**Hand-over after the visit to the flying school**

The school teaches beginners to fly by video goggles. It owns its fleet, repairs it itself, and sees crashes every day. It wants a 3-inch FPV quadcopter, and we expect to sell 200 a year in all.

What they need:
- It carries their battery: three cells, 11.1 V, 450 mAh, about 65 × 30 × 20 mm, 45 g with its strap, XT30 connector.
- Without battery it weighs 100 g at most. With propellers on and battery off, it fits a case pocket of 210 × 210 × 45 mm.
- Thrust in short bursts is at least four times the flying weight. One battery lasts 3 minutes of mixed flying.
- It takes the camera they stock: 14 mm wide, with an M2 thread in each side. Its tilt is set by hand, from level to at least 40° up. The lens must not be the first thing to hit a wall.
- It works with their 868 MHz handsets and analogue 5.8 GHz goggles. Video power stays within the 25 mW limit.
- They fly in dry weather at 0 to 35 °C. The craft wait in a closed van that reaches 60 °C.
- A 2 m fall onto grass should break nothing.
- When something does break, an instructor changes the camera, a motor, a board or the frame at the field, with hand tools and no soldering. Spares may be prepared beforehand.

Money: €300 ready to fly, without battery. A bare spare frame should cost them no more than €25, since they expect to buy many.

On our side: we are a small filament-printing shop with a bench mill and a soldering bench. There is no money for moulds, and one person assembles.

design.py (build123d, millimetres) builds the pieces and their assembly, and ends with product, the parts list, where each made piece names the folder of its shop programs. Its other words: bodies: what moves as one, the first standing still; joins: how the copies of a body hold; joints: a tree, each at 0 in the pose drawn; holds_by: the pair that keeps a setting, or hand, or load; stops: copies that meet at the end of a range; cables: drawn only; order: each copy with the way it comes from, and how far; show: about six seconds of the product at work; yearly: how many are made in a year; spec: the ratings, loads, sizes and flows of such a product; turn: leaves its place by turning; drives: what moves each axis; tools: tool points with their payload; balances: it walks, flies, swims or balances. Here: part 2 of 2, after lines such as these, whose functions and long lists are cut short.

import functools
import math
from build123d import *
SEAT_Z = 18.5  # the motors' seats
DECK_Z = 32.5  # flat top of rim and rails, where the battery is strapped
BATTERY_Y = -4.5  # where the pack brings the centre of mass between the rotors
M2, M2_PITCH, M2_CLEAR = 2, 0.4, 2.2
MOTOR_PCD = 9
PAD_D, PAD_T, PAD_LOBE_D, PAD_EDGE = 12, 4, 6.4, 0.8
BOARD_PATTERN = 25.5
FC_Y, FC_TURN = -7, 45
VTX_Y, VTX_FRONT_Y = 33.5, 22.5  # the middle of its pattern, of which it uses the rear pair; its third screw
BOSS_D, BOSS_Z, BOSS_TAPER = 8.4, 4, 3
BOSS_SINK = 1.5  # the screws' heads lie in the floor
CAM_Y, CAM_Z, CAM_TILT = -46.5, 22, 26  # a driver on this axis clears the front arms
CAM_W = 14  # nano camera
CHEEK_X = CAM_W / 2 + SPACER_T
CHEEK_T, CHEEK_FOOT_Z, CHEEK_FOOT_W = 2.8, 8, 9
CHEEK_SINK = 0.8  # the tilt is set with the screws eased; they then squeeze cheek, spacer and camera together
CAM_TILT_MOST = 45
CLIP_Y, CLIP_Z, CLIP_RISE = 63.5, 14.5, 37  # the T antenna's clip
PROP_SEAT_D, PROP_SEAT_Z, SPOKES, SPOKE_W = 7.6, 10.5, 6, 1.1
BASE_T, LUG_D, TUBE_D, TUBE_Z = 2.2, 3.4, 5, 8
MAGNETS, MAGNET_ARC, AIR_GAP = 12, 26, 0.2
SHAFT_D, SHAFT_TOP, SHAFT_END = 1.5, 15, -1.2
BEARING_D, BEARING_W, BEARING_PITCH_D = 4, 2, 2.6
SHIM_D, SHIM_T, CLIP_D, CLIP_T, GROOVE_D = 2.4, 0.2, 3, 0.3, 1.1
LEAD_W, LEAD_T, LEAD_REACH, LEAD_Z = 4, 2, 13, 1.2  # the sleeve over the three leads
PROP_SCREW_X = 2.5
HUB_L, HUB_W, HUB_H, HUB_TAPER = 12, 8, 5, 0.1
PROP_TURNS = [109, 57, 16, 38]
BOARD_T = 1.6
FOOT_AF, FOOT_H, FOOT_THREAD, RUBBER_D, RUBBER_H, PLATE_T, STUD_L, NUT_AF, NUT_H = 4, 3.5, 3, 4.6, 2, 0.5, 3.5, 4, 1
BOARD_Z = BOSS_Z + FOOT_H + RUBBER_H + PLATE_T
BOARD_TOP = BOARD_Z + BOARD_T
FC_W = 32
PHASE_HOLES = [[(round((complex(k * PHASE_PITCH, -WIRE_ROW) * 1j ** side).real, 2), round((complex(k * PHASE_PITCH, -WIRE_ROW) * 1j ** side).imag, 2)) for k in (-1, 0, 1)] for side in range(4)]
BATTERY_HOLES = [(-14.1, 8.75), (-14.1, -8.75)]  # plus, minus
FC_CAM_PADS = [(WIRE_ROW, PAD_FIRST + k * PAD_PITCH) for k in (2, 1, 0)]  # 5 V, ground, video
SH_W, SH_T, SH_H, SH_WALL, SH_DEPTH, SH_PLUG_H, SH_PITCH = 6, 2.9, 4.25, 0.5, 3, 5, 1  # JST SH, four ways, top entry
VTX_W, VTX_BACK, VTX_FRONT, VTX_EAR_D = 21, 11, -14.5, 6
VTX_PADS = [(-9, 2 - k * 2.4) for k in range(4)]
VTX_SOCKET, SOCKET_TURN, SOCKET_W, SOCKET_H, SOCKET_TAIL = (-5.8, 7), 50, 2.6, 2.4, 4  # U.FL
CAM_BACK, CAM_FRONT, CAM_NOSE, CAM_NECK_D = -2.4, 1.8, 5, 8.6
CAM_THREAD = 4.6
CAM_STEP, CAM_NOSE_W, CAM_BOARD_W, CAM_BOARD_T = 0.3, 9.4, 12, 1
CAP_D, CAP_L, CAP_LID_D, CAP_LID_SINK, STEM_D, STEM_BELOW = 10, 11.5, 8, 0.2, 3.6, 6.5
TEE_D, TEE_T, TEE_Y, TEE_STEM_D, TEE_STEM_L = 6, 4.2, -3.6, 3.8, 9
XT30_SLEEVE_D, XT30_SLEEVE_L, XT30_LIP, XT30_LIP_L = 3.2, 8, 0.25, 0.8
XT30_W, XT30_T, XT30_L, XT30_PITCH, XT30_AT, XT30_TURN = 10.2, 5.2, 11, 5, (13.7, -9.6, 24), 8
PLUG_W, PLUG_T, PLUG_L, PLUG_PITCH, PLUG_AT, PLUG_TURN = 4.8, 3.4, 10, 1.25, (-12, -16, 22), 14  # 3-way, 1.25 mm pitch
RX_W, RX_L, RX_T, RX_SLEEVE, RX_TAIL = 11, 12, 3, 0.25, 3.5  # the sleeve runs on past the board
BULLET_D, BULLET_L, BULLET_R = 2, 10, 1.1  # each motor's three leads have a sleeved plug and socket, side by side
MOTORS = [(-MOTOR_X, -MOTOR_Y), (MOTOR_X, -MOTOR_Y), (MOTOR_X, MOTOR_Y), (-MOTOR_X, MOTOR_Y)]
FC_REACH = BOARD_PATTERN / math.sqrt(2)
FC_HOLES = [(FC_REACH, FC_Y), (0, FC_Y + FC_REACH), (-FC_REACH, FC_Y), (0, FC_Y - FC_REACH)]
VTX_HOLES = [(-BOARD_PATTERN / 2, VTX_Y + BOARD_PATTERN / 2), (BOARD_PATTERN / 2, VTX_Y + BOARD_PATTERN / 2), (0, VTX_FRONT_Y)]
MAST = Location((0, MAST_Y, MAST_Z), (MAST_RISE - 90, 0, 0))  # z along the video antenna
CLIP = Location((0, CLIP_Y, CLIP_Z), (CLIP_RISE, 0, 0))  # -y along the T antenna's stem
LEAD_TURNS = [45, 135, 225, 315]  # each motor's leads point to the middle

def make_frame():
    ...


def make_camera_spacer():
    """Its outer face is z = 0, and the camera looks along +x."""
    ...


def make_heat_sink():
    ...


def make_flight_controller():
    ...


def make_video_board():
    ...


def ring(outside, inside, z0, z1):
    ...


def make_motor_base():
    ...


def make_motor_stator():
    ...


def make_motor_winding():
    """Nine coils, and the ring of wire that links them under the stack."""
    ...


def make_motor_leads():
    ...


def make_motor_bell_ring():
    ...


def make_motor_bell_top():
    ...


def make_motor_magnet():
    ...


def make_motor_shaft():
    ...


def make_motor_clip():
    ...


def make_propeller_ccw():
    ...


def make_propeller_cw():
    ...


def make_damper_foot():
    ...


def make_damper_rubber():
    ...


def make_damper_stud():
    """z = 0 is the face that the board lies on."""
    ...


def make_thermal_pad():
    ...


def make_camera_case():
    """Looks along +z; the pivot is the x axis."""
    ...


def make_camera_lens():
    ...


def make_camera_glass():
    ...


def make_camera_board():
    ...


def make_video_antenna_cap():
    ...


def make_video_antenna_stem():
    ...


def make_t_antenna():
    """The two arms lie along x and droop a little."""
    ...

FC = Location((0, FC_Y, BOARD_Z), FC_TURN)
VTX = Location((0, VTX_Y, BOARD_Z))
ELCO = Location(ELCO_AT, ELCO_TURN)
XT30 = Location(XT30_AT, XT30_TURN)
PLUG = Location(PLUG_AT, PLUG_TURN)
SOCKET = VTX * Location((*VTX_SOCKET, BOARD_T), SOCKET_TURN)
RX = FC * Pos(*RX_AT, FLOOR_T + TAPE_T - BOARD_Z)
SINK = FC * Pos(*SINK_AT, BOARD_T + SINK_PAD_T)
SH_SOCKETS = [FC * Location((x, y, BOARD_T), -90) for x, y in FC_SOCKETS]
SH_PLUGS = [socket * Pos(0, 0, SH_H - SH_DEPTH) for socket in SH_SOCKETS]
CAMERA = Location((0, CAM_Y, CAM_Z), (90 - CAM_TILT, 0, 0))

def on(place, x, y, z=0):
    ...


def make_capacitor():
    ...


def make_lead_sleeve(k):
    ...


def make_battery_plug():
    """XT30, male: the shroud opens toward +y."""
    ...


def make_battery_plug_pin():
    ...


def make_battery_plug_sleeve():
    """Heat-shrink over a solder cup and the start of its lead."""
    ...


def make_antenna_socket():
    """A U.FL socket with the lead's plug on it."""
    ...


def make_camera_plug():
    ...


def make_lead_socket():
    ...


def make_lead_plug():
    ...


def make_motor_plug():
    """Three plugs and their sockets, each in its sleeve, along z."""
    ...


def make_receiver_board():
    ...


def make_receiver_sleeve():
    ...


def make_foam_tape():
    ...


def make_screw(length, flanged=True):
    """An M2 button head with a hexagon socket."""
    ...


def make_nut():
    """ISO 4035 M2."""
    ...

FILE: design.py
#   Battery rail: 3S pack, 11.1 V (12.6 V full), 3 A in a hover, 24 A at full throttle (28 A for a moment on a full pack); XT30 plug, two 18 AWG leads and the 470 uF capacitor to the flight controller.
#   Like all such craft it has no fuse, which would drop it: a suppressor diode clips spikes, a 0.5 milliohm shunt reads the pack's current, by which the controller throttles back or stops a held motor, and a low pack is warned of in the video.
#   Each motor: 6 A at full throttle, from its own bridge of six 12 A MOSFETs on the flight controller, through three 26 AWG leads with a plug in each. No brake or encoder: the bridge brakes, and reads the back EMF.
#   5 V rail: 2 A step-down converter on the flight controller, for camera (0.1 A), receiver (0.1 A), video board (0.6 A) and the 3.3 V regulator (0.15 A), which USB can feed instead.
#   3.3 V rails: one regulator on the flight controller for its controllers, gyroscope and overlay chip, one on the video board.
#   Camera: 5 V, ground and video through the white plug to the overlay chip. Video board: 5 V, ground, video and a control line, plugged into the flight controller; coaxial lead to the red antenna.
#   Receiver: 5 V, ground and two serial lines, plugged in likewise; coaxial lead to the T antenna. There is no stop button: the radio disarms, and loss of signal cuts the bridges.
#   USB: a JST SH socket under the flight controller, over the window in the floor, takes the stock SH to USB-C adapter of such boards.
PHASE_D, BATTERY_D, SIGNAL_D, COAX_D = 1.3, 2.4, 1, 1.4
SH_WIRE_D = 0.8  # 28 AWG, as thick as a JST SH contact takes
TWIST_PITCH, TWIST_R, TWIST_STEP = 26, 0.9, 4
BLACK, RED, YELLOW, WHITE = "black rubber", "#c8372d rubber", "#d9c24a rubber", "white rubber"
MOTOR_WAYS = [  # each bundle's middle line from the motor to its plugs, the plugs' middle and direction, the line on to the board, and the board's edge that it reaches
    ([(-42.5, -41.5, 18), (-38.8, -35.5, 16.3)], (-34, -26.5, 15.5), (0.5, 0.85, 0), [(-27, -18, 15.5), (-21, -17, 16), (-16, -18, 16.5)], 3),
    ([(42.5, -41.5, 18), (38.5, -35.8, 16)], (33.5, -27, 15), (-0.5, 0.85, 0), [(26.5, -16.5, 14), (21.5, -14, 15), (16.5, -15, 16.5)], 0),
    ([(43.5, 44, 17.5), (40.5, 41.5, 15)], (30.5, 42.3, 14.2), (-0.95, 0.25, 0.1), [(19, 46, 17.5), (11, 46, 18.5), (4.5, 42, 18.5), (3, 34, 18.5), (4, 25, 18.5), (4.8, 17, 18.5), (5.8, 10.5, 18), (9, 6, 17.5)], 1),
    ([(-43.5, 44, 17.5), (-39, 41, 14), (-33, 41, 13.5)], (-23, 44.3, 16), (0.95, 0.15, 0.25), [(-12, 42, 18), (-6.5, 36, 17.5), (-4.5, 28, 18), (-4, 20, 19.5), (-4, 12, 19), (-7, 7, 17.5)], 2),
]
BATTERY_WAYS = [[(14.2, -22, 23.7), (11.3, -28, 23.5), (7, -33.5, 23.5), (0, -35, 23.5), (-8, -33, 23), (-11.5, -26.5, 20.5), (-15.5, -19.5, 19.2), (-19, -15, 19), (-18, -11.5, 16)],
                [(10.5, -23, 22.5), (7.5, -28.5, 19.5), (1, -30.5, 18), (-6, -29.5, 18), (-8, -25.5, 18.5), (-5, -23, 16.5)]]
CAMERA_WAY = [(-2, -37, 21.5), (-4, -31, 20.5), (-8.5, -26, 22)]
PLUG_WAY = [(-13.5, -5, 22.5), (-11, 2, 23), (-6, 7, 23.5), (-0.5, 9.5, 22.5), (3, 9.5, 17)]
VIDEO_WAY = [(-11.5, 26, 15), (-8, 20.5, 14.5), (-2, 18, 16), (1.5, 15, 20.5), (4.5, 10.5, 23), (6, 5.5, 22)]
RECEIVER_WAY = [(0.4, -2.9, 5.5), (-2.5, -1.9, 5.5), (-5.6, -3.3, 5.5), (-6.7, -8, 5.5), (-6.7, -14.5, 6), (-6.7, -18.5, 9), (-6.7, -18, 14), (-6.3, -13, 16.5), (-4.5, -7, 16.5), (-1.5, -3, 16.5),
                (3, -2.5, 16.5), (6, -4.5, 18.3), (8.7, -4.75, 20.4)]  # in the flight controller's x and y
VIDEO_COAX_WAY = [(1, 55, 21.5), (6, 51.5, 22.5), (11.5, 52, 20), (12.5, 52, 15.5), (9.5, 51.5, 12), (0, 48.5, 13)]
T_COAX_WAY = [(0, 52, 8.5), (0, 47, 12), (0, 41, 14.5), (0, 33, 15.3), (2, 27, 15.3), (5, 21, 14.8), (5.8, 16.7, 11.5), (6.3, 13.5, 7), (6.5, 8, 5.5), (5.8, 1, 5.5), (6.2, -3.5, 5.5)]


def way(place, x, y, z):
    return on(place, x, y, z) - place.position


def cable(d, finish, start, between, end, first_body="frame"):
    """start and end are (point, direction)."""
    points = [start[0], *map(Vector, between), end[0]]
    ways = [start[1], *((b - p).normalized() + (p - a).normalized() for a, p, b in zip(points, points[1:], points[2:])), end[1]]
    return {"d": d, "finish": finish, "through": [[first_body if k == 0 else "frame", [round(v, 2) for v in p], [round(v, 3) for v in w.normalized()]] for k, (p, w) in enumerate(zip(points, ways))]}


def beside(points, step):
    """A flat bundle's wire, step to the right of its middle line where that starts."""
    points, wire, right = [Vector(p) for p in points], [], Vector()
    for a, p, b in zip(points[:1] + points, points, points[1:] + points[-1:]):
        across = (b - a).cross(Vector(0, 0, 1)).normalized()
        right = -across if across.dot(right) < 0 else across
        wire.append(p + right * step)
    return wire


def pad(place, x, y):
    """Where a wire ends on a board, and the way that it runs there."""
    return on(place, x, y, BOARD_T), Vector(0, 0, -1)


def turned(end):
    return end[0], -end[1]


def round_line(middle, ahead, radius, phase):
    """A strand's place beside its bundle's middle line, so many thirds of a turn from the top."""
    right, angle = ahead.cross(Vector(0, 0, 1)).normalized(), 2 * math.pi * phase / 3
    return middle + (right * math.sin(angle) + right.cross(ahead) * math.cos(angle)) * radius


def twisted(line, phase):
    """A strand's points along a bundle, and the phase in which it arrives."""
    count, thirds = round(line.length / TWIST_STEP), round(3 * line.length / TWIST_PITCH)
    return [round_line(line @ (n / count), line % (n / count), TWIST_R, phase + thirds * n / count) for n in range(1, count)], (phase + thirds + 1) % 3 - 1


def motor_plug_place(k):
    """z points to the board."""
    _, middle, ahead, _, _ = MOTOR_WAYS[k]
    return Plane(middle, Vector(ahead).cross(Vector(0, 0, 1)), ahead).location


def motor_cables(k):
    """Three twisted leads from the motor to their plugs, and three tails from there to the board."""
    outer, middle, ahead, inner, edge = MOTOR_WAYS[k]
    middle, ahead = Vector(middle), Vector(ahead).normalized()
    sleeve = Location((*MOTORS[k], SEAT_Z + LEAD_Z), LEAD_TURNS[k])
    lead = Edge.make_spline([on(sleeve, LEAD_REACH, 0), *map(Vector, outer), middle - ahead * BULLET_L / 2], tangents=[way(sleeve, 1, 0, 0), ahead])
    tail = Edge.make_spline([middle + ahead * BULLET_L / 2, middle + ahead * (BULLET_L / 2 + 1), *map(Vector, inner)])
    rightward = (tail % 1).cross(Vector(0, 0, 1))
    ends = sorted((pad(FC, x, y) for x, y in PHASE_HOLES[edge]), key=lambda end: end[0].dot(rightward))
    cables = []
    for first in (-1, 0, 1):
        lead_points, phase = twisted(lead, first)
        tail_points, last = twisted(tail, phase)
        near, far = ((round_line(middle + ahead * side * BULLET_L / 2, ahead, BULLET_R, phase), ahead) for side in (-1, 1))
        cables.append(cable(PHASE_D, BLACK, (on(sleeve, LEAD_REACH, -first * PHASE_D), way(sleeve, 1, 0, 0)), lead_points, near))
        cables.append(cable(PHASE_D, BLACK, far, tail_points, ends[last + 1]))
    return cables


def wiring():
    cables = [lead for k in range(len(MOTORS)) for lead in motor_cables(k)]
    for side, finish, between, hole in zip((1, -1), (RED, BLACK), BATTERY_WAYS, BATTERY_HOLES):
        cables.append(cable(BATTERY_D, finish, (on(XT30, side * XT30_PITCH / 2, -XT30_SLEEVE_L), way(XT30, 0, -1, 0)), between, pad(FC, *hole)))
    for side, finish, spot in zip((1, 0, -1), (RED, BLACK, YELLOW), FC_CAM_PADS):
        back = on(CAMERA, side * PLUG_PITCH - 1, CAM_W / 4, CAM_BACK - CAM_BOARD_T), way(CAMERA, 0, 0, -1)
        front, rear = ((on(PLUG, side * PLUG_PITCH, end * PLUG_L / 2), way(PLUG, 0, 1, 0)) for end in (-1, 1))
        cables.append(cable(SIGNAL_D, finish, back, beside(CAMERA_WAY, side * PLUG_PITCH), front, "camera"))
        cables.append(cable(SIGNAL_D, finish, rear, beside(PLUG_WAY, side * PLUG_PITCH), pad(FC, *spot)))
    receiver_way = [on(FC, x, y, z - BOARD_Z) for x, y, z in RECEIVER_WAY]
    for k, finish in enumerate((RED, BLACK, YELLOW, WHITE)):
        step = (k - 1.5) * SH_PITCH
        video_plug, receiver_plug = ((on(plug, step, 0, SH_PLUG_H), Vector(0, 0, -1)) for plug in SH_PLUGS)
        cables.append(cable(SH_WIRE_D, finish, turned(pad(VTX, *VTX_PADS[k])), beside(VIDEO_WAY, -step), video_plug))
        cables.append(cable(SH_WIRE_D, finish, (on(RX, -step - RX_W / 8, RX_L / 2, 1), way(RX, 0, 1, 0)), beside(receiver_way, -step), receiver_plug))
    cables.append(cable(COAX_D, BLACK, (on(MAST, 0, 0, -STEM_BELOW), way(MAST, 0, 0, -1)), VIDEO_COAX_WAY, (on(SOCKET, SOCKET_TAIL, 0, SOCKET_H - 0.9), way(SOCKET, -1, 0, 0))))
    cables.append(cable(COAX_D, BLACK, (on(CLIP, 0, -TEE_STEM_L), way(CLIP, 0, -1, 0)), T_COAX_WAY, (on(RX, RX_W / 2 - 2, RX_L / 2, 1), way(RX, 0, -1, 0))))
    return cables


SEATS = [Pos(x, y, SEAT_Z) for x, y in MOTORS]
ROTORS = [seat * Rot(0, 0, turn) for seat, turn in zip(SEATS, PROP_TURNS)]
BEARING_ZS = (0, TUBE_Z - BEARING_W)
MOTOR_SCREW_L, PROP_SCREW_L, BOARD_SCREW_L, CAM_SCREW_L = 6, 7, 5, 10

if __name__ == "__main__":
    base, stator, winding, leads = make_motor_base(), make_motor_stator(), make_motor_winding(), make_motor_leads()
    bell_ring, bell_top, magnet, shaft, clip = make_motor_bell_ring(), make_motor_bell_top(), make_motor_magnet(), make_motor_shaft(), make_motor_clip()
    outer_ring, inner_ring = ring(BEARING_D, BEARING_PITCH_D + 0.1, 0, BEARING_W), ring(BEARING_PITCH_D, SHAFT_D, 0, BEARING_W)
    shim, foot, rubber, stud, nut = ring(SHIM_D, SHAFT_D, -SHIM_T, 0), make_damper_foot(), make_damper_rubber(), make_damper_stud(), make_nut()
    motor_screw, board_screw, cam_screw = (make_screw(length) for length in (MOTOR_SCREW_L, BOARD_SCREW_L, CAM_SCREW_L))
    ccw, cw, prop_screw, spacer = make_propeller_ccw(), make_propeller_cw(), make_screw(PROP_SCREW_L, flanged=False), make_camera_spacer()
    pin, lead_socket, lead_plug, motor_plug = make_battery_plug_pin(), make_lead_socket(), make_lead_plug(), make_motor_plug()
    assembly = Compound(children=[
        Location() * make_frame(),  # Frame-1
        *[seat * base for seat in SEATS],  # Motor base
        *[seat * stator for seat in SEATS],  # Motor stator
        *[seat * winding for seat in SEATS],  # Motor winding
        *[seat * Rot(0, 0, turn) * leads for seat, turn in zip(SEATS, LEAD_TURNS)],  # Motor leads
        *[seat * Pos(0, 0, z) * outer_ring for seat in SEATS for z in BEARING_ZS],  # Motor bearing outer ring
        *[seat * Pos(0, 0, z) * inner_ring for seat in SEATS for z in BEARING_ZS],  # Motor bearing inner ring
        *[rotor * shaft for rotor in ROTORS],  # Motor shaft
        *[rotor * shim for rotor in ROTORS],  # Motor washer
        *[rotor * clip for rotor in ROTORS],  # Motor clip
        *[rotor * bell_top for rotor in ROTORS],  # Motor bell top
        *[rotor * bell_ring for rotor in ROTORS],  # Motor rotor ring
        *[rotor * Rot(0, 0, 360 * k / MAGNETS) * magnet for rotor in ROTORS for k in range(MAGNETS)],  # Motor magnet
        *[seat * Rot(0, 0, 90 * k) * Pos(MOTOR_PCD / 2, 0, -PAD_T) * Rot(180, 0, 0) * motor_screw for seat in SEATS for k in range(4)],  # Motor screw
        *[rotor * Pos(0, 0, PROP_SEAT_Z) * ccw for rotor in ROTORS[0::2]],  # Propeller CCW
        *[rotor * Pos(0, 0, PROP_SEAT_Z) * cw for rotor in ROTORS[1::2]],  # Propeller CW
        *[rotor * Pos(side * PROP_SCREW_X, 0, PROP_SEAT_Z + HUB_H) * prop_screw for rotor in ROTORS for side in (-1, 1)],  # Propeller screw
        FC * make_flight_controller(),  # Flight controller-1
        VTX * make_video_board(),  # Video board-1
        SINK * make_heat_sink(),  # Heat sink-1
        SINK * make_thermal_pad(),  # Thermal pad-1
        *[Pos(x, y, BOSS_Z) * foot for x, y in FC_HOLES + VTX_HOLES],  # Damper foot
        *[Pos(x, y, BOSS_Z) * rubber for x, y in FC_HOLES + VTX_HOLES],  # Damper rubber
        *[Pos(x, y, BOARD_Z) * stud for x, y in FC_HOLES + VTX_HOLES],  # Damper stud
        *[Pos(x, y, BOSS_SINK) * Rot(180, 0, 0) * board_screw for x, y in FC_HOLES + VTX_HOLES],  # Board screw
        *[Pos(x, y, BOARD_TOP) * nut for x, y in FC_HOLES + VTX_HOLES],  # Board nut
        *[place * lead_socket for place in SH_SOCKETS],  # Lead socket
        *[place * lead_plug for place in SH_PLUGS],  # Lead plug
        *[motor_plug_place(k) * motor_plug for k in range(len(MOTORS))],  # Motor plug
        RX * make_foam_tape(),  # Foam tape-1
        RX * make_receiver_board(),  # Receiver-1
        RX * make_receiver_sleeve(),  # Receiver sleeve-1
        ELCO * make_capacitor(),  # Capacitor-1
        ELCO * make_lead_sleeve(0),  # Capacitor plus sleeve-1
        ELCO * make_lead_sleeve(1),  # Capacitor minus sleeve-1
        XT30 * make_battery_plug(),  # Battery plug-1
        *[XT30 * Pos(side * XT30_PITCH / 2, 0) * pin for side in (-1, 1)],  # Battery plug pin
        XT30 * Pos(XT30_PITCH / 2, 0) * make_battery_plug_sleeve(),  # Battery plug plus sleeve-1
        XT30 * Pos(-XT30_PITCH / 2, 0) * make_battery_plug_sleeve(),  # Battery plug minus sleeve-1
        SOCKET * make_antenna_socket(),  # Antenna socket-1
        PLUG * make_camera_plug(),  # Camera plug-1
        CAMERA * make_camera_case(),  # Camera case-1
        CAMERA * make_camera_lens(),  # Camera lens-1
        CAMERA * make_camera_glass(),  # Camera glass-1
        CAMERA * make_camera_board(),  # Camera sensor board-1
        *[CAMERA * Plane((side * CHEEK_X, 0, 0), (0, 0, 1), (-side, 0, 0)).location * spacer for side in (-1, 1)],  # Camera spacer
        *[Pos(side * (CHEEK_X + CHEEK_T - CHEEK_SINK), CAM_Y, CAM_Z) * Rot(0, side * 90, 0) * cam_screw for side in (-1, 1)],  # Camera screw
        MAST * make_video_antenna_cap(),  # Video antenna-1
        MAST * make_video_antenna_stem(),  # Video antenna stem-1
        Pos(0, CLIP_Y, CLIP_Z) * make_t_antenna(),  # T antenna-1
    ])


def copies(name, count, first=1):
    return [f"{name}-{first + k}" for k in range(count)]


def motor_fixed(k):
    return [f"Motor {part}-{k + 1}" for part in ("base", "stator", "winding", "leads")] + copies("Motor bearing outer ring", 2, 2 * k + 1)


def motor_turning(k):
    return [f"Motor {part}-{k + 1}" for part in ("bell top", "rotor ring", "shaft", "washer", "clip")] + copies("Motor bearing inner ring", 2, 2 * k + 1) + copies("Motor magnet", MAGNETS, MAGNETS * k + 1)


def thread(start, end, male=False):
    return {"male": male, "d": M2, "pitch": M2_PITCH, "from": start, "to": end}


def patched_screw(head, length, grams):
    """Locked by a nylon patch, since liquid lock cracks plastics."""
    return {"bought": f"{head} screw M2 x {length}, hexagon socket, nylon locking patch", "material": "stainless steel", "finish": "steel", "grams": grams,
            "threads": [thread([0, 0, 0], [0, 0, -length], male=True)]}


def damper_steps(first, count):
    """Dampers go into a board from below, and are nutted tight on it with a drop of thread lock."""
    return [*[{"put": [f"Damper {part}-{first + k}" for part in ("foot", "rubber", "stud")], "from": [0, 0, -1], "travel": 10} for k in range(count)],
            {"put": copies("Board nut", count, first), "from": [0, 0, 1], "travel": 10}]


MOTOR = "brushless outrunner motor 1104, 5000 KV, 3S, 8 A, shaft 1.5, sensorless"
NANO_CAMERA = "nano FPV camera 14 mm, 5 V 0.5 W"
DAMPER = "rubber damper M2, male and female, 4.6 x 6"
XT30_NAME = "XT30 plug, male, 15 A, 30 A peak"
ELCO_NAME = "electrolytic capacitor 470 uF 25 V, low ESR, 8 x 14, sleeved leads"
ROTOR_NAMES = ["front right rotor", "front left rotor", "rear left rotor", "rear right rotor"]  # as the pilot sees them
PROPELLERS = ["Propeller CCW-1", "Propeller CW-1", "Propeller CCW-2", "Propeller CW-2"]
CAMERA_PARTS = ["Camera case-1", "Camera lens-1", "Camera glass-1", "Camera sensor board-1"]
SPIN = {name: 1 - 2 * (k % 2) for k, name in enumerate(ROTOR_NAMES)}

product = {
    "name": "3-inch FPV quadcopter drone",
    "yearly": 200,
    "pieces": {
        "Frame": {"folder": "frame", "material": "PETG", "finish": "#0a86e6 plastic"},
        "Camera spacer": {"folder": "camera_spacer", "material": "PETG", "finish": "#4b2a80 plastic"},
        "Flight controller": {"folder": "flight_controller", "material": "FR4", "finish": "black plastic"},
        "Heat sink": {"folder": "heat_sink", "material": "aluminium 6061-T6", "finish": "#5a3585 anodised"},
        "Video board": {"folder": "video_board", "material": "FR4", "finish": "black plastic"},
        "Motor base": {"bought": MOTOR, "material": "aluminium 7075", "finish": "black anodised", "grams": 0.4,
                       "threads": [thread([x, y, 0], [x, y, BASE_T]) for r in (MOTOR_PCD / 2, -MOTOR_PCD / 2) for x, y in ((r, 0), (0, r))]},
        "Motor stator": {"bought": MOTOR, "material": "silicon steel", "finish": "#2c3a30 paint", "grams": 1.1},
        "Motor winding": {"bought": MOTOR, "material": "copper", "finish": "copper", "grams": 0.9},
        "Motor leads": {"bought": MOTOR, "material": "copper in heat-shrink sleeve", "finish": "black plastic", "grams": 0.15},
        "Motor bearing outer ring": {"bought": MOTOR, "material": "bearing steel", "finish": "steel", "grams": 0.08},
        "Motor bearing inner ring": {"bought": MOTOR, "material": "bearing steel", "finish": "steel", "grams": 0.04},
        "Motor shaft": {"bought": MOTOR, "material": "stainless steel 420", "finish": "steel", "grams": 0.22},
        "Motor washer": {"bought": MOTOR, "material": "brass", "finish": "brass", "grams": 0.005},
        "Motor clip": {"bought": MOTOR, "material": "spring steel", "finish": "blackened steel", "grams": 0.01},
        "Motor bell top": {"bought": MOTOR, "material": "aluminium 7075", "finish": "black anodised", "grams": 0.4,
                           "threads": [thread([x, 0, PROP_SEAT_Z], [x, 0, TUBE_Z + 0.4]) for x in (-PROP_SCREW_X, PROP_SCREW_X)]},
        "Motor rotor ring": {"bought": MOTOR, "material": "steel", "finish": "#4a4a4c paint", "grams": 1.05},
        "Motor magnet": {"bought": MOTOR, "material": "neodymium magnet", "finish": "nickel", "grams": 0.075},
        **{f"Propeller {hand}": {"bought": f"two-blade propeller 3018 {hand}, 3 x 1.8 inch, T-mount, bore 1.5, balanced", "material": "PC", "finish": "clear", "grams": 0.9} for hand in ("CCW", "CW")},
        "Propeller screw": patched_screw("button head", PROP_SCREW_L, 0.2),
        # the flanged screws are tightened to 0.04 N m: 100 N, or 6 MPa on the frame
        "Motor screw": patched_screw("flanged button head", MOTOR_SCREW_L, 0.22),
        "Board screw": patched_screw("flanged button head", BOARD_SCREW_L, 0.2),
        "Camera screw": patched_screw("flanged button head", CAM_SCREW_L, 0.3),
        "Board nut": {"bought": "ISO4035 M2", "finish": "blackened steel"},
        "Damper foot": {"bought": DAMPER, "material": "aluminium 6061", "finish": "black anodised", "grams": 0.11, "threads": [thread([0, 0, 0], [0, 0, FOOT_THREAD])]},
        "Damper rubber": {"bought": DAMPER, "material": "rubber", "finish": "black rubber", "grams": 0.04},
        "Damper stud": {"bought": DAMPER, "material": "steel", "finish": "blackened steel", "grams": 0.14, "threads": [thread([0, 0, 0], [0, 0, STUD_L], male=True)]},
        "Thermal pad": {"bought": "soft thermal pad, 2.5 mm, 3 W/mK, adhesive on both faces", "material": "silicone", "finish": "grey rubber", "grams": 1},
        "Lead socket": {"bought": "JST SH socket BM04B-SRSS-TB, 4 ways, 1 A", "material": "PA6", "finish": "black plastic", "grams": 0.08},
        "Lead plug": {"bought": "JST SH plug SHR-04V-S, 4 ways, 1 A, on its wires", "material": "PA6", "finish": "black plastic", "grams": 0.05},
        "Foam tape": {"bought": "double-sided foam tape, 1 mm", "material": "foam", "finish": "black rubber", "grams": 0.02},
        "Receiver": {"bought": "868 MHz radio receiver, 5 V 0.5 W, in clear sleeve", "material": "FR4", "finish": "nickel", "grams": 0.6},
        "Receiver sleeve": {"bought": "868 MHz radio receiver, 5 V 0.5 W, in clear sleeve", "material": "PVC", "finish": "clear", "grams": 0.1},
        "Capacitor": {"bought": ELCO_NAME, "material": "aluminium, tinned copper leads", "finish": "black plastic", "grams": 1.2},
        "Capacitor plus sleeve": {"bought": ELCO_NAME, "material": "PVC", "finish": "#d8303c plastic", "grams": 0.02},
        "Capacitor minus sleeve": {"bought": ELCO_NAME, "material": "PVC", "finish": "black plastic", "grams": 0.02},
        "Battery plug": {"bought": XT30_NAME, "material": "PA6", "finish": "#ffb92e plastic", "grams": 0.4},
        "Battery plug pin": {"bought": XT30_NAME, "material": "brass", "finish": "gold", "grams": 0.12},
        "Battery plug plus sleeve": {"bought": XT30_NAME, "material": "brass cup in heat-shrink", "finish": "#c8372d rubber", "grams": 0.2},
        "Battery plug minus sleeve": {"bought": XT30_NAME, "material": "brass cup in heat-shrink", "finish": "black rubber", "grams": 0.2},
        "Motor plug": {"bought": "set of three 0.8 mm gold bullet plugs and sockets, sleeved, 10 A", "material": "brass in heat-shrink", "finish": "#46588c plastic", "grams": 0.3},
        "Antenna socket": {"bought": "U.FL socket with its plug", "material": "brass", "finish": "gold", "grams": 0.08},
        "Camera plug": {"bought": "3-way wire-to-wire plug and socket, 1.25 mm pitch, 1 A", "material": "PA6", "finish": "white plastic", "grams": 0.2},
        "Camera case": {"bought": NANO_CAMERA, "material": "ABS", "finish": "black plastic", "grams": 0.8,
                        "threads": [thread([side * CAM_W / 2, 0, 0], [side * (CAM_W / 2 - CAM_THREAD), 0, 0]) for side in (-1, 1)]},
        "Camera lens": {"bought": NANO_CAMERA, "material": "ABS", "finish": "black plastic", "grams": 0.9},
        "Camera glass": {"bought": NANO_CAMERA, "material": "glass", "finish": "clear", "grams": 0.01},
        "Camera sensor board": {"bought": NANO_CAMERA, "material": "FR4", "finish": "#33302e paint", "grams": 0.5},
        "Video antenna": {"bought": "5.8 GHz antenna with U.FL lead", "material": "ABS", "finish": "#d81634 plastic", "grams": 0.9},
        "Video antenna stem": {"bought": "5.8 GHz antenna with U.FL lead", "material": "TPE", "finish": "black rubber", "grams": 0.2},
        "T antenna": {"bought": "868 MHz T dipole antenna with U.FL lead", "material": "TPE", "finish": "black rubber", "grams": 3},
    },
    "bodies": {
        "frame": ["Frame-1"],
        **{name: motor_turning(k) + [PROPELLERS[k]] + copies("Propeller screw", 2, 2 * k + 1) for k, name in enumerate(ROTOR_NAMES)},
        "camera": CAMERA_PARTS + copies("Camera spacer", 2) + copies("Camera screw", 2),
    },
    "joins": [
        # the tape's and the pad's own adhesive, which peels off again
        ["Foam tape-1", "Frame-1", "glue"], ["Receiver sleeve-1", "Foam tape-1", "glue"],
        ["Thermal pad-1", "Flight controller-1", "glue"], ["Heat sink-1", "Thermal pad-1", "glue"],
        ["Capacitor-1", "Flight controller-1", "solder"], ["Antenna socket-1", "Video board-1", "solder"],
        *[[socket, "Flight controller-1", "solder"] for socket in copies("Lead socket", 2)],
        *[[plug, socket, "press"] for plug, socket in zip(copies("Lead plug", 2), copies("Lead socket", 2))],
        ["Video antenna stem-1", "Frame-1", "press"], ["T antenna-1", "Frame-1", "snap"],
    ],
    "joints": [
        *[{"name": name, "type": "hinge", "on": "frame", "moves": name, "at": [x, y, SEAT_Z], "axis": [0, 0, 1]} for name, (x, y) in zip(ROTOR_NAMES, MOTORS)],
        {"name": "camera tilt", "type": "hinge", "on": "frame", "moves": "camera", "at": [0, CAM_Y, CAM_Z], "axis": [-1, 0, 0],
         "range": [-CAM_TILT, CAM_TILT_MOST - CAM_TILT], "holds_by": ["Camera spacer-1", "Frame-1"]},
    ],
    "stops": [{"joint": "camera tilt", "at": end, "between": ["Camera spacer-1", "Frame-1"]} for end in (-CAM_TILT, CAM_TILT_MOST - CAM_TILT)],
    # 1.9 mN m an ampere: 3 A lasting, 6 A at full throttle. A propeller lifts 0.3 N at 14,500 rpm in a hover, and 1.7 N at 35,000; 36,000 rpm at most
    "drives": [{"joint": name, "by": [f"Motor stator-{k + 1}", f"Motor rotor ring-{k + 1}"], "rated": 0.006, "peak": 0.011, "speed": 216000} for k, name in enumerate(ROTOR_NAMES)],
    "tools": [{"on": "Frame-1", "at": [0, BATTERY_Y, DECK_Z], "payload_kg": 0.045}],  # the battery, strapped over nose bar and bridge
    "balances": True,
    "cables": wiring(),
    "order": [
        {"put": ["Frame-1"]},
        *[{"put": [f"Camera spacer-{k + 1}"], "path": [[-3 * side, 0, 0], [0, -40, 0]]} for k, side in enumerate((-1, 1))],
        {"put": CAMERA_PARTS, "from": list(Plane(CAMERA).y_dir), "travel": 30},
        *[{"put": [f"Camera screw-{k + 1}"], "from": [side, 0, 0], "travel": 60} for k, side in enumerate((-1, 1))],
        *[{"put": motor_fixed(k) + motor_turning(k), "from": [0, 0, 1], "travel": 20} for k in range(4)],
        {"put": copies("Motor screw", 16), "from": [0, 0, -1], "travel": 10},
        # all soldering is done on the bench: each board goes in with its own tails, and every lead that leaves a board is plugged inside the frame
        {"group": "video", "steps": [{"put": ["Video board-1"]}, {"put": ["Antenna socket-1"], "from": [0, 0, 1], "travel": 10}, *damper_steps(5, 3)]},
        {"put": ["@video"], "turn": {"at": [-BOARD_PATTERN / 2 - VTX_EAR_D / 2, VTX_Y, BOSS_Z], "axis": [0, -1, 0], "angle": 55}, "path": [[2, 0, 3], [10, 0, 5], [0, 0, 40]]},
        {"put": copies("Board screw", 3, 5), "from": [0, 0, -1], "travel": 10},
        {"put": ["Video antenna-1", "Video antenna stem-1"], "from": list(Plane(MAST).z_dir), "travel": 20},
        {"put": ["T antenna-1"], "from": list(-Plane(CLIP).z_dir), "travel": 20},
        {"put": ["Foam tape-1"], "path": [[0, 0, 5], [-8, 5, 0], [0, 0, 30]]},
        {"put": ["Receiver-1", "Receiver sleeve-1"], "path": [[0, 0, 5], [-11, 7, 0], [0, 0, 30]]},
        {"group": "controller", "steps": [
            {"put": ["Flight controller-1"]},
            {"put": copies("Lead socket", 2), "from": [0, 0, 1], "travel": 10},
            *damper_steps(1, 4),
            {"put": ["Thermal pad-1"], "from": [0, 0, 1], "travel": 10},
            {"put": ["Heat sink-1"], "from": [0, 0, 1], "travel": 10},
            {"put": ["Capacitor-1", "Capacitor plus sleeve-1", "Capacitor minus sleeve-1"], "from": [0, 0, 1], "travel": 20}]},
        {"put": ["@controller"], "turn": {"at": [-FC_REACH - (FC_W - BOARD_PATTERN) / 2, FC_Y, BOARD_TOP], "axis": [0.05, -1, -0.1], "angle": 32}, "path": [[-0.5, -3, 2.5], [2, 0.5, 6], [17, 1, 40]]},
        {"put": copies("Board screw", 4), "from": [0, 0, -1], "travel": 10},
        {"put": copies("Lead plug", 2), "from": [0, 0, 1], "travel": 30},
        # the plugs below hang on their tails, and are laid into place as they are joined
        *[{"put": [f"Motor plug-{k + 1}"], "from": out, "travel": 30} for k, out in enumerate([[-1, 0.6, -0.3], [1, 0.6, -0.3], [0, -1, 0], [0, -1, 0]])],
        {"put": ["Battery plug-1", *copies("Battery plug pin", 2), "Battery plug plus sleeve-1", "Battery plug minus sleeve-1"], "path": [[0, -3, 0], [-5, -3, 3], [0, 0, 30]]},
        {"put": ["Camera plug-1"], "path": [[3, 0, 3], [0, 0, 30]]},
        {"put": PROPELLERS, "from": [0, 0, 1], "travel": 15},
        {"put": copies("Propeller screw", 8), "from": [0, 0, 1], "travel": 12},
    ],
    "show": [
        {"move": {"camera tilt": -CAM_TILT}, "seconds": 0.7},
        {"move": {"camera tilt": CAM_TILT_MOST - CAM_TILT}, "seconds": 0.9},
        {"move": {"camera tilt": 0, **{name: 360 * way for name, way in SPIN.items()}}, "seconds": 1.4},
        {"move": {name: 3600 * way for name, way in SPIN.items()}, "seconds": 3, "steady": True},
    ],
    "spec": {"grams": 83, "volts": 11.1},
}
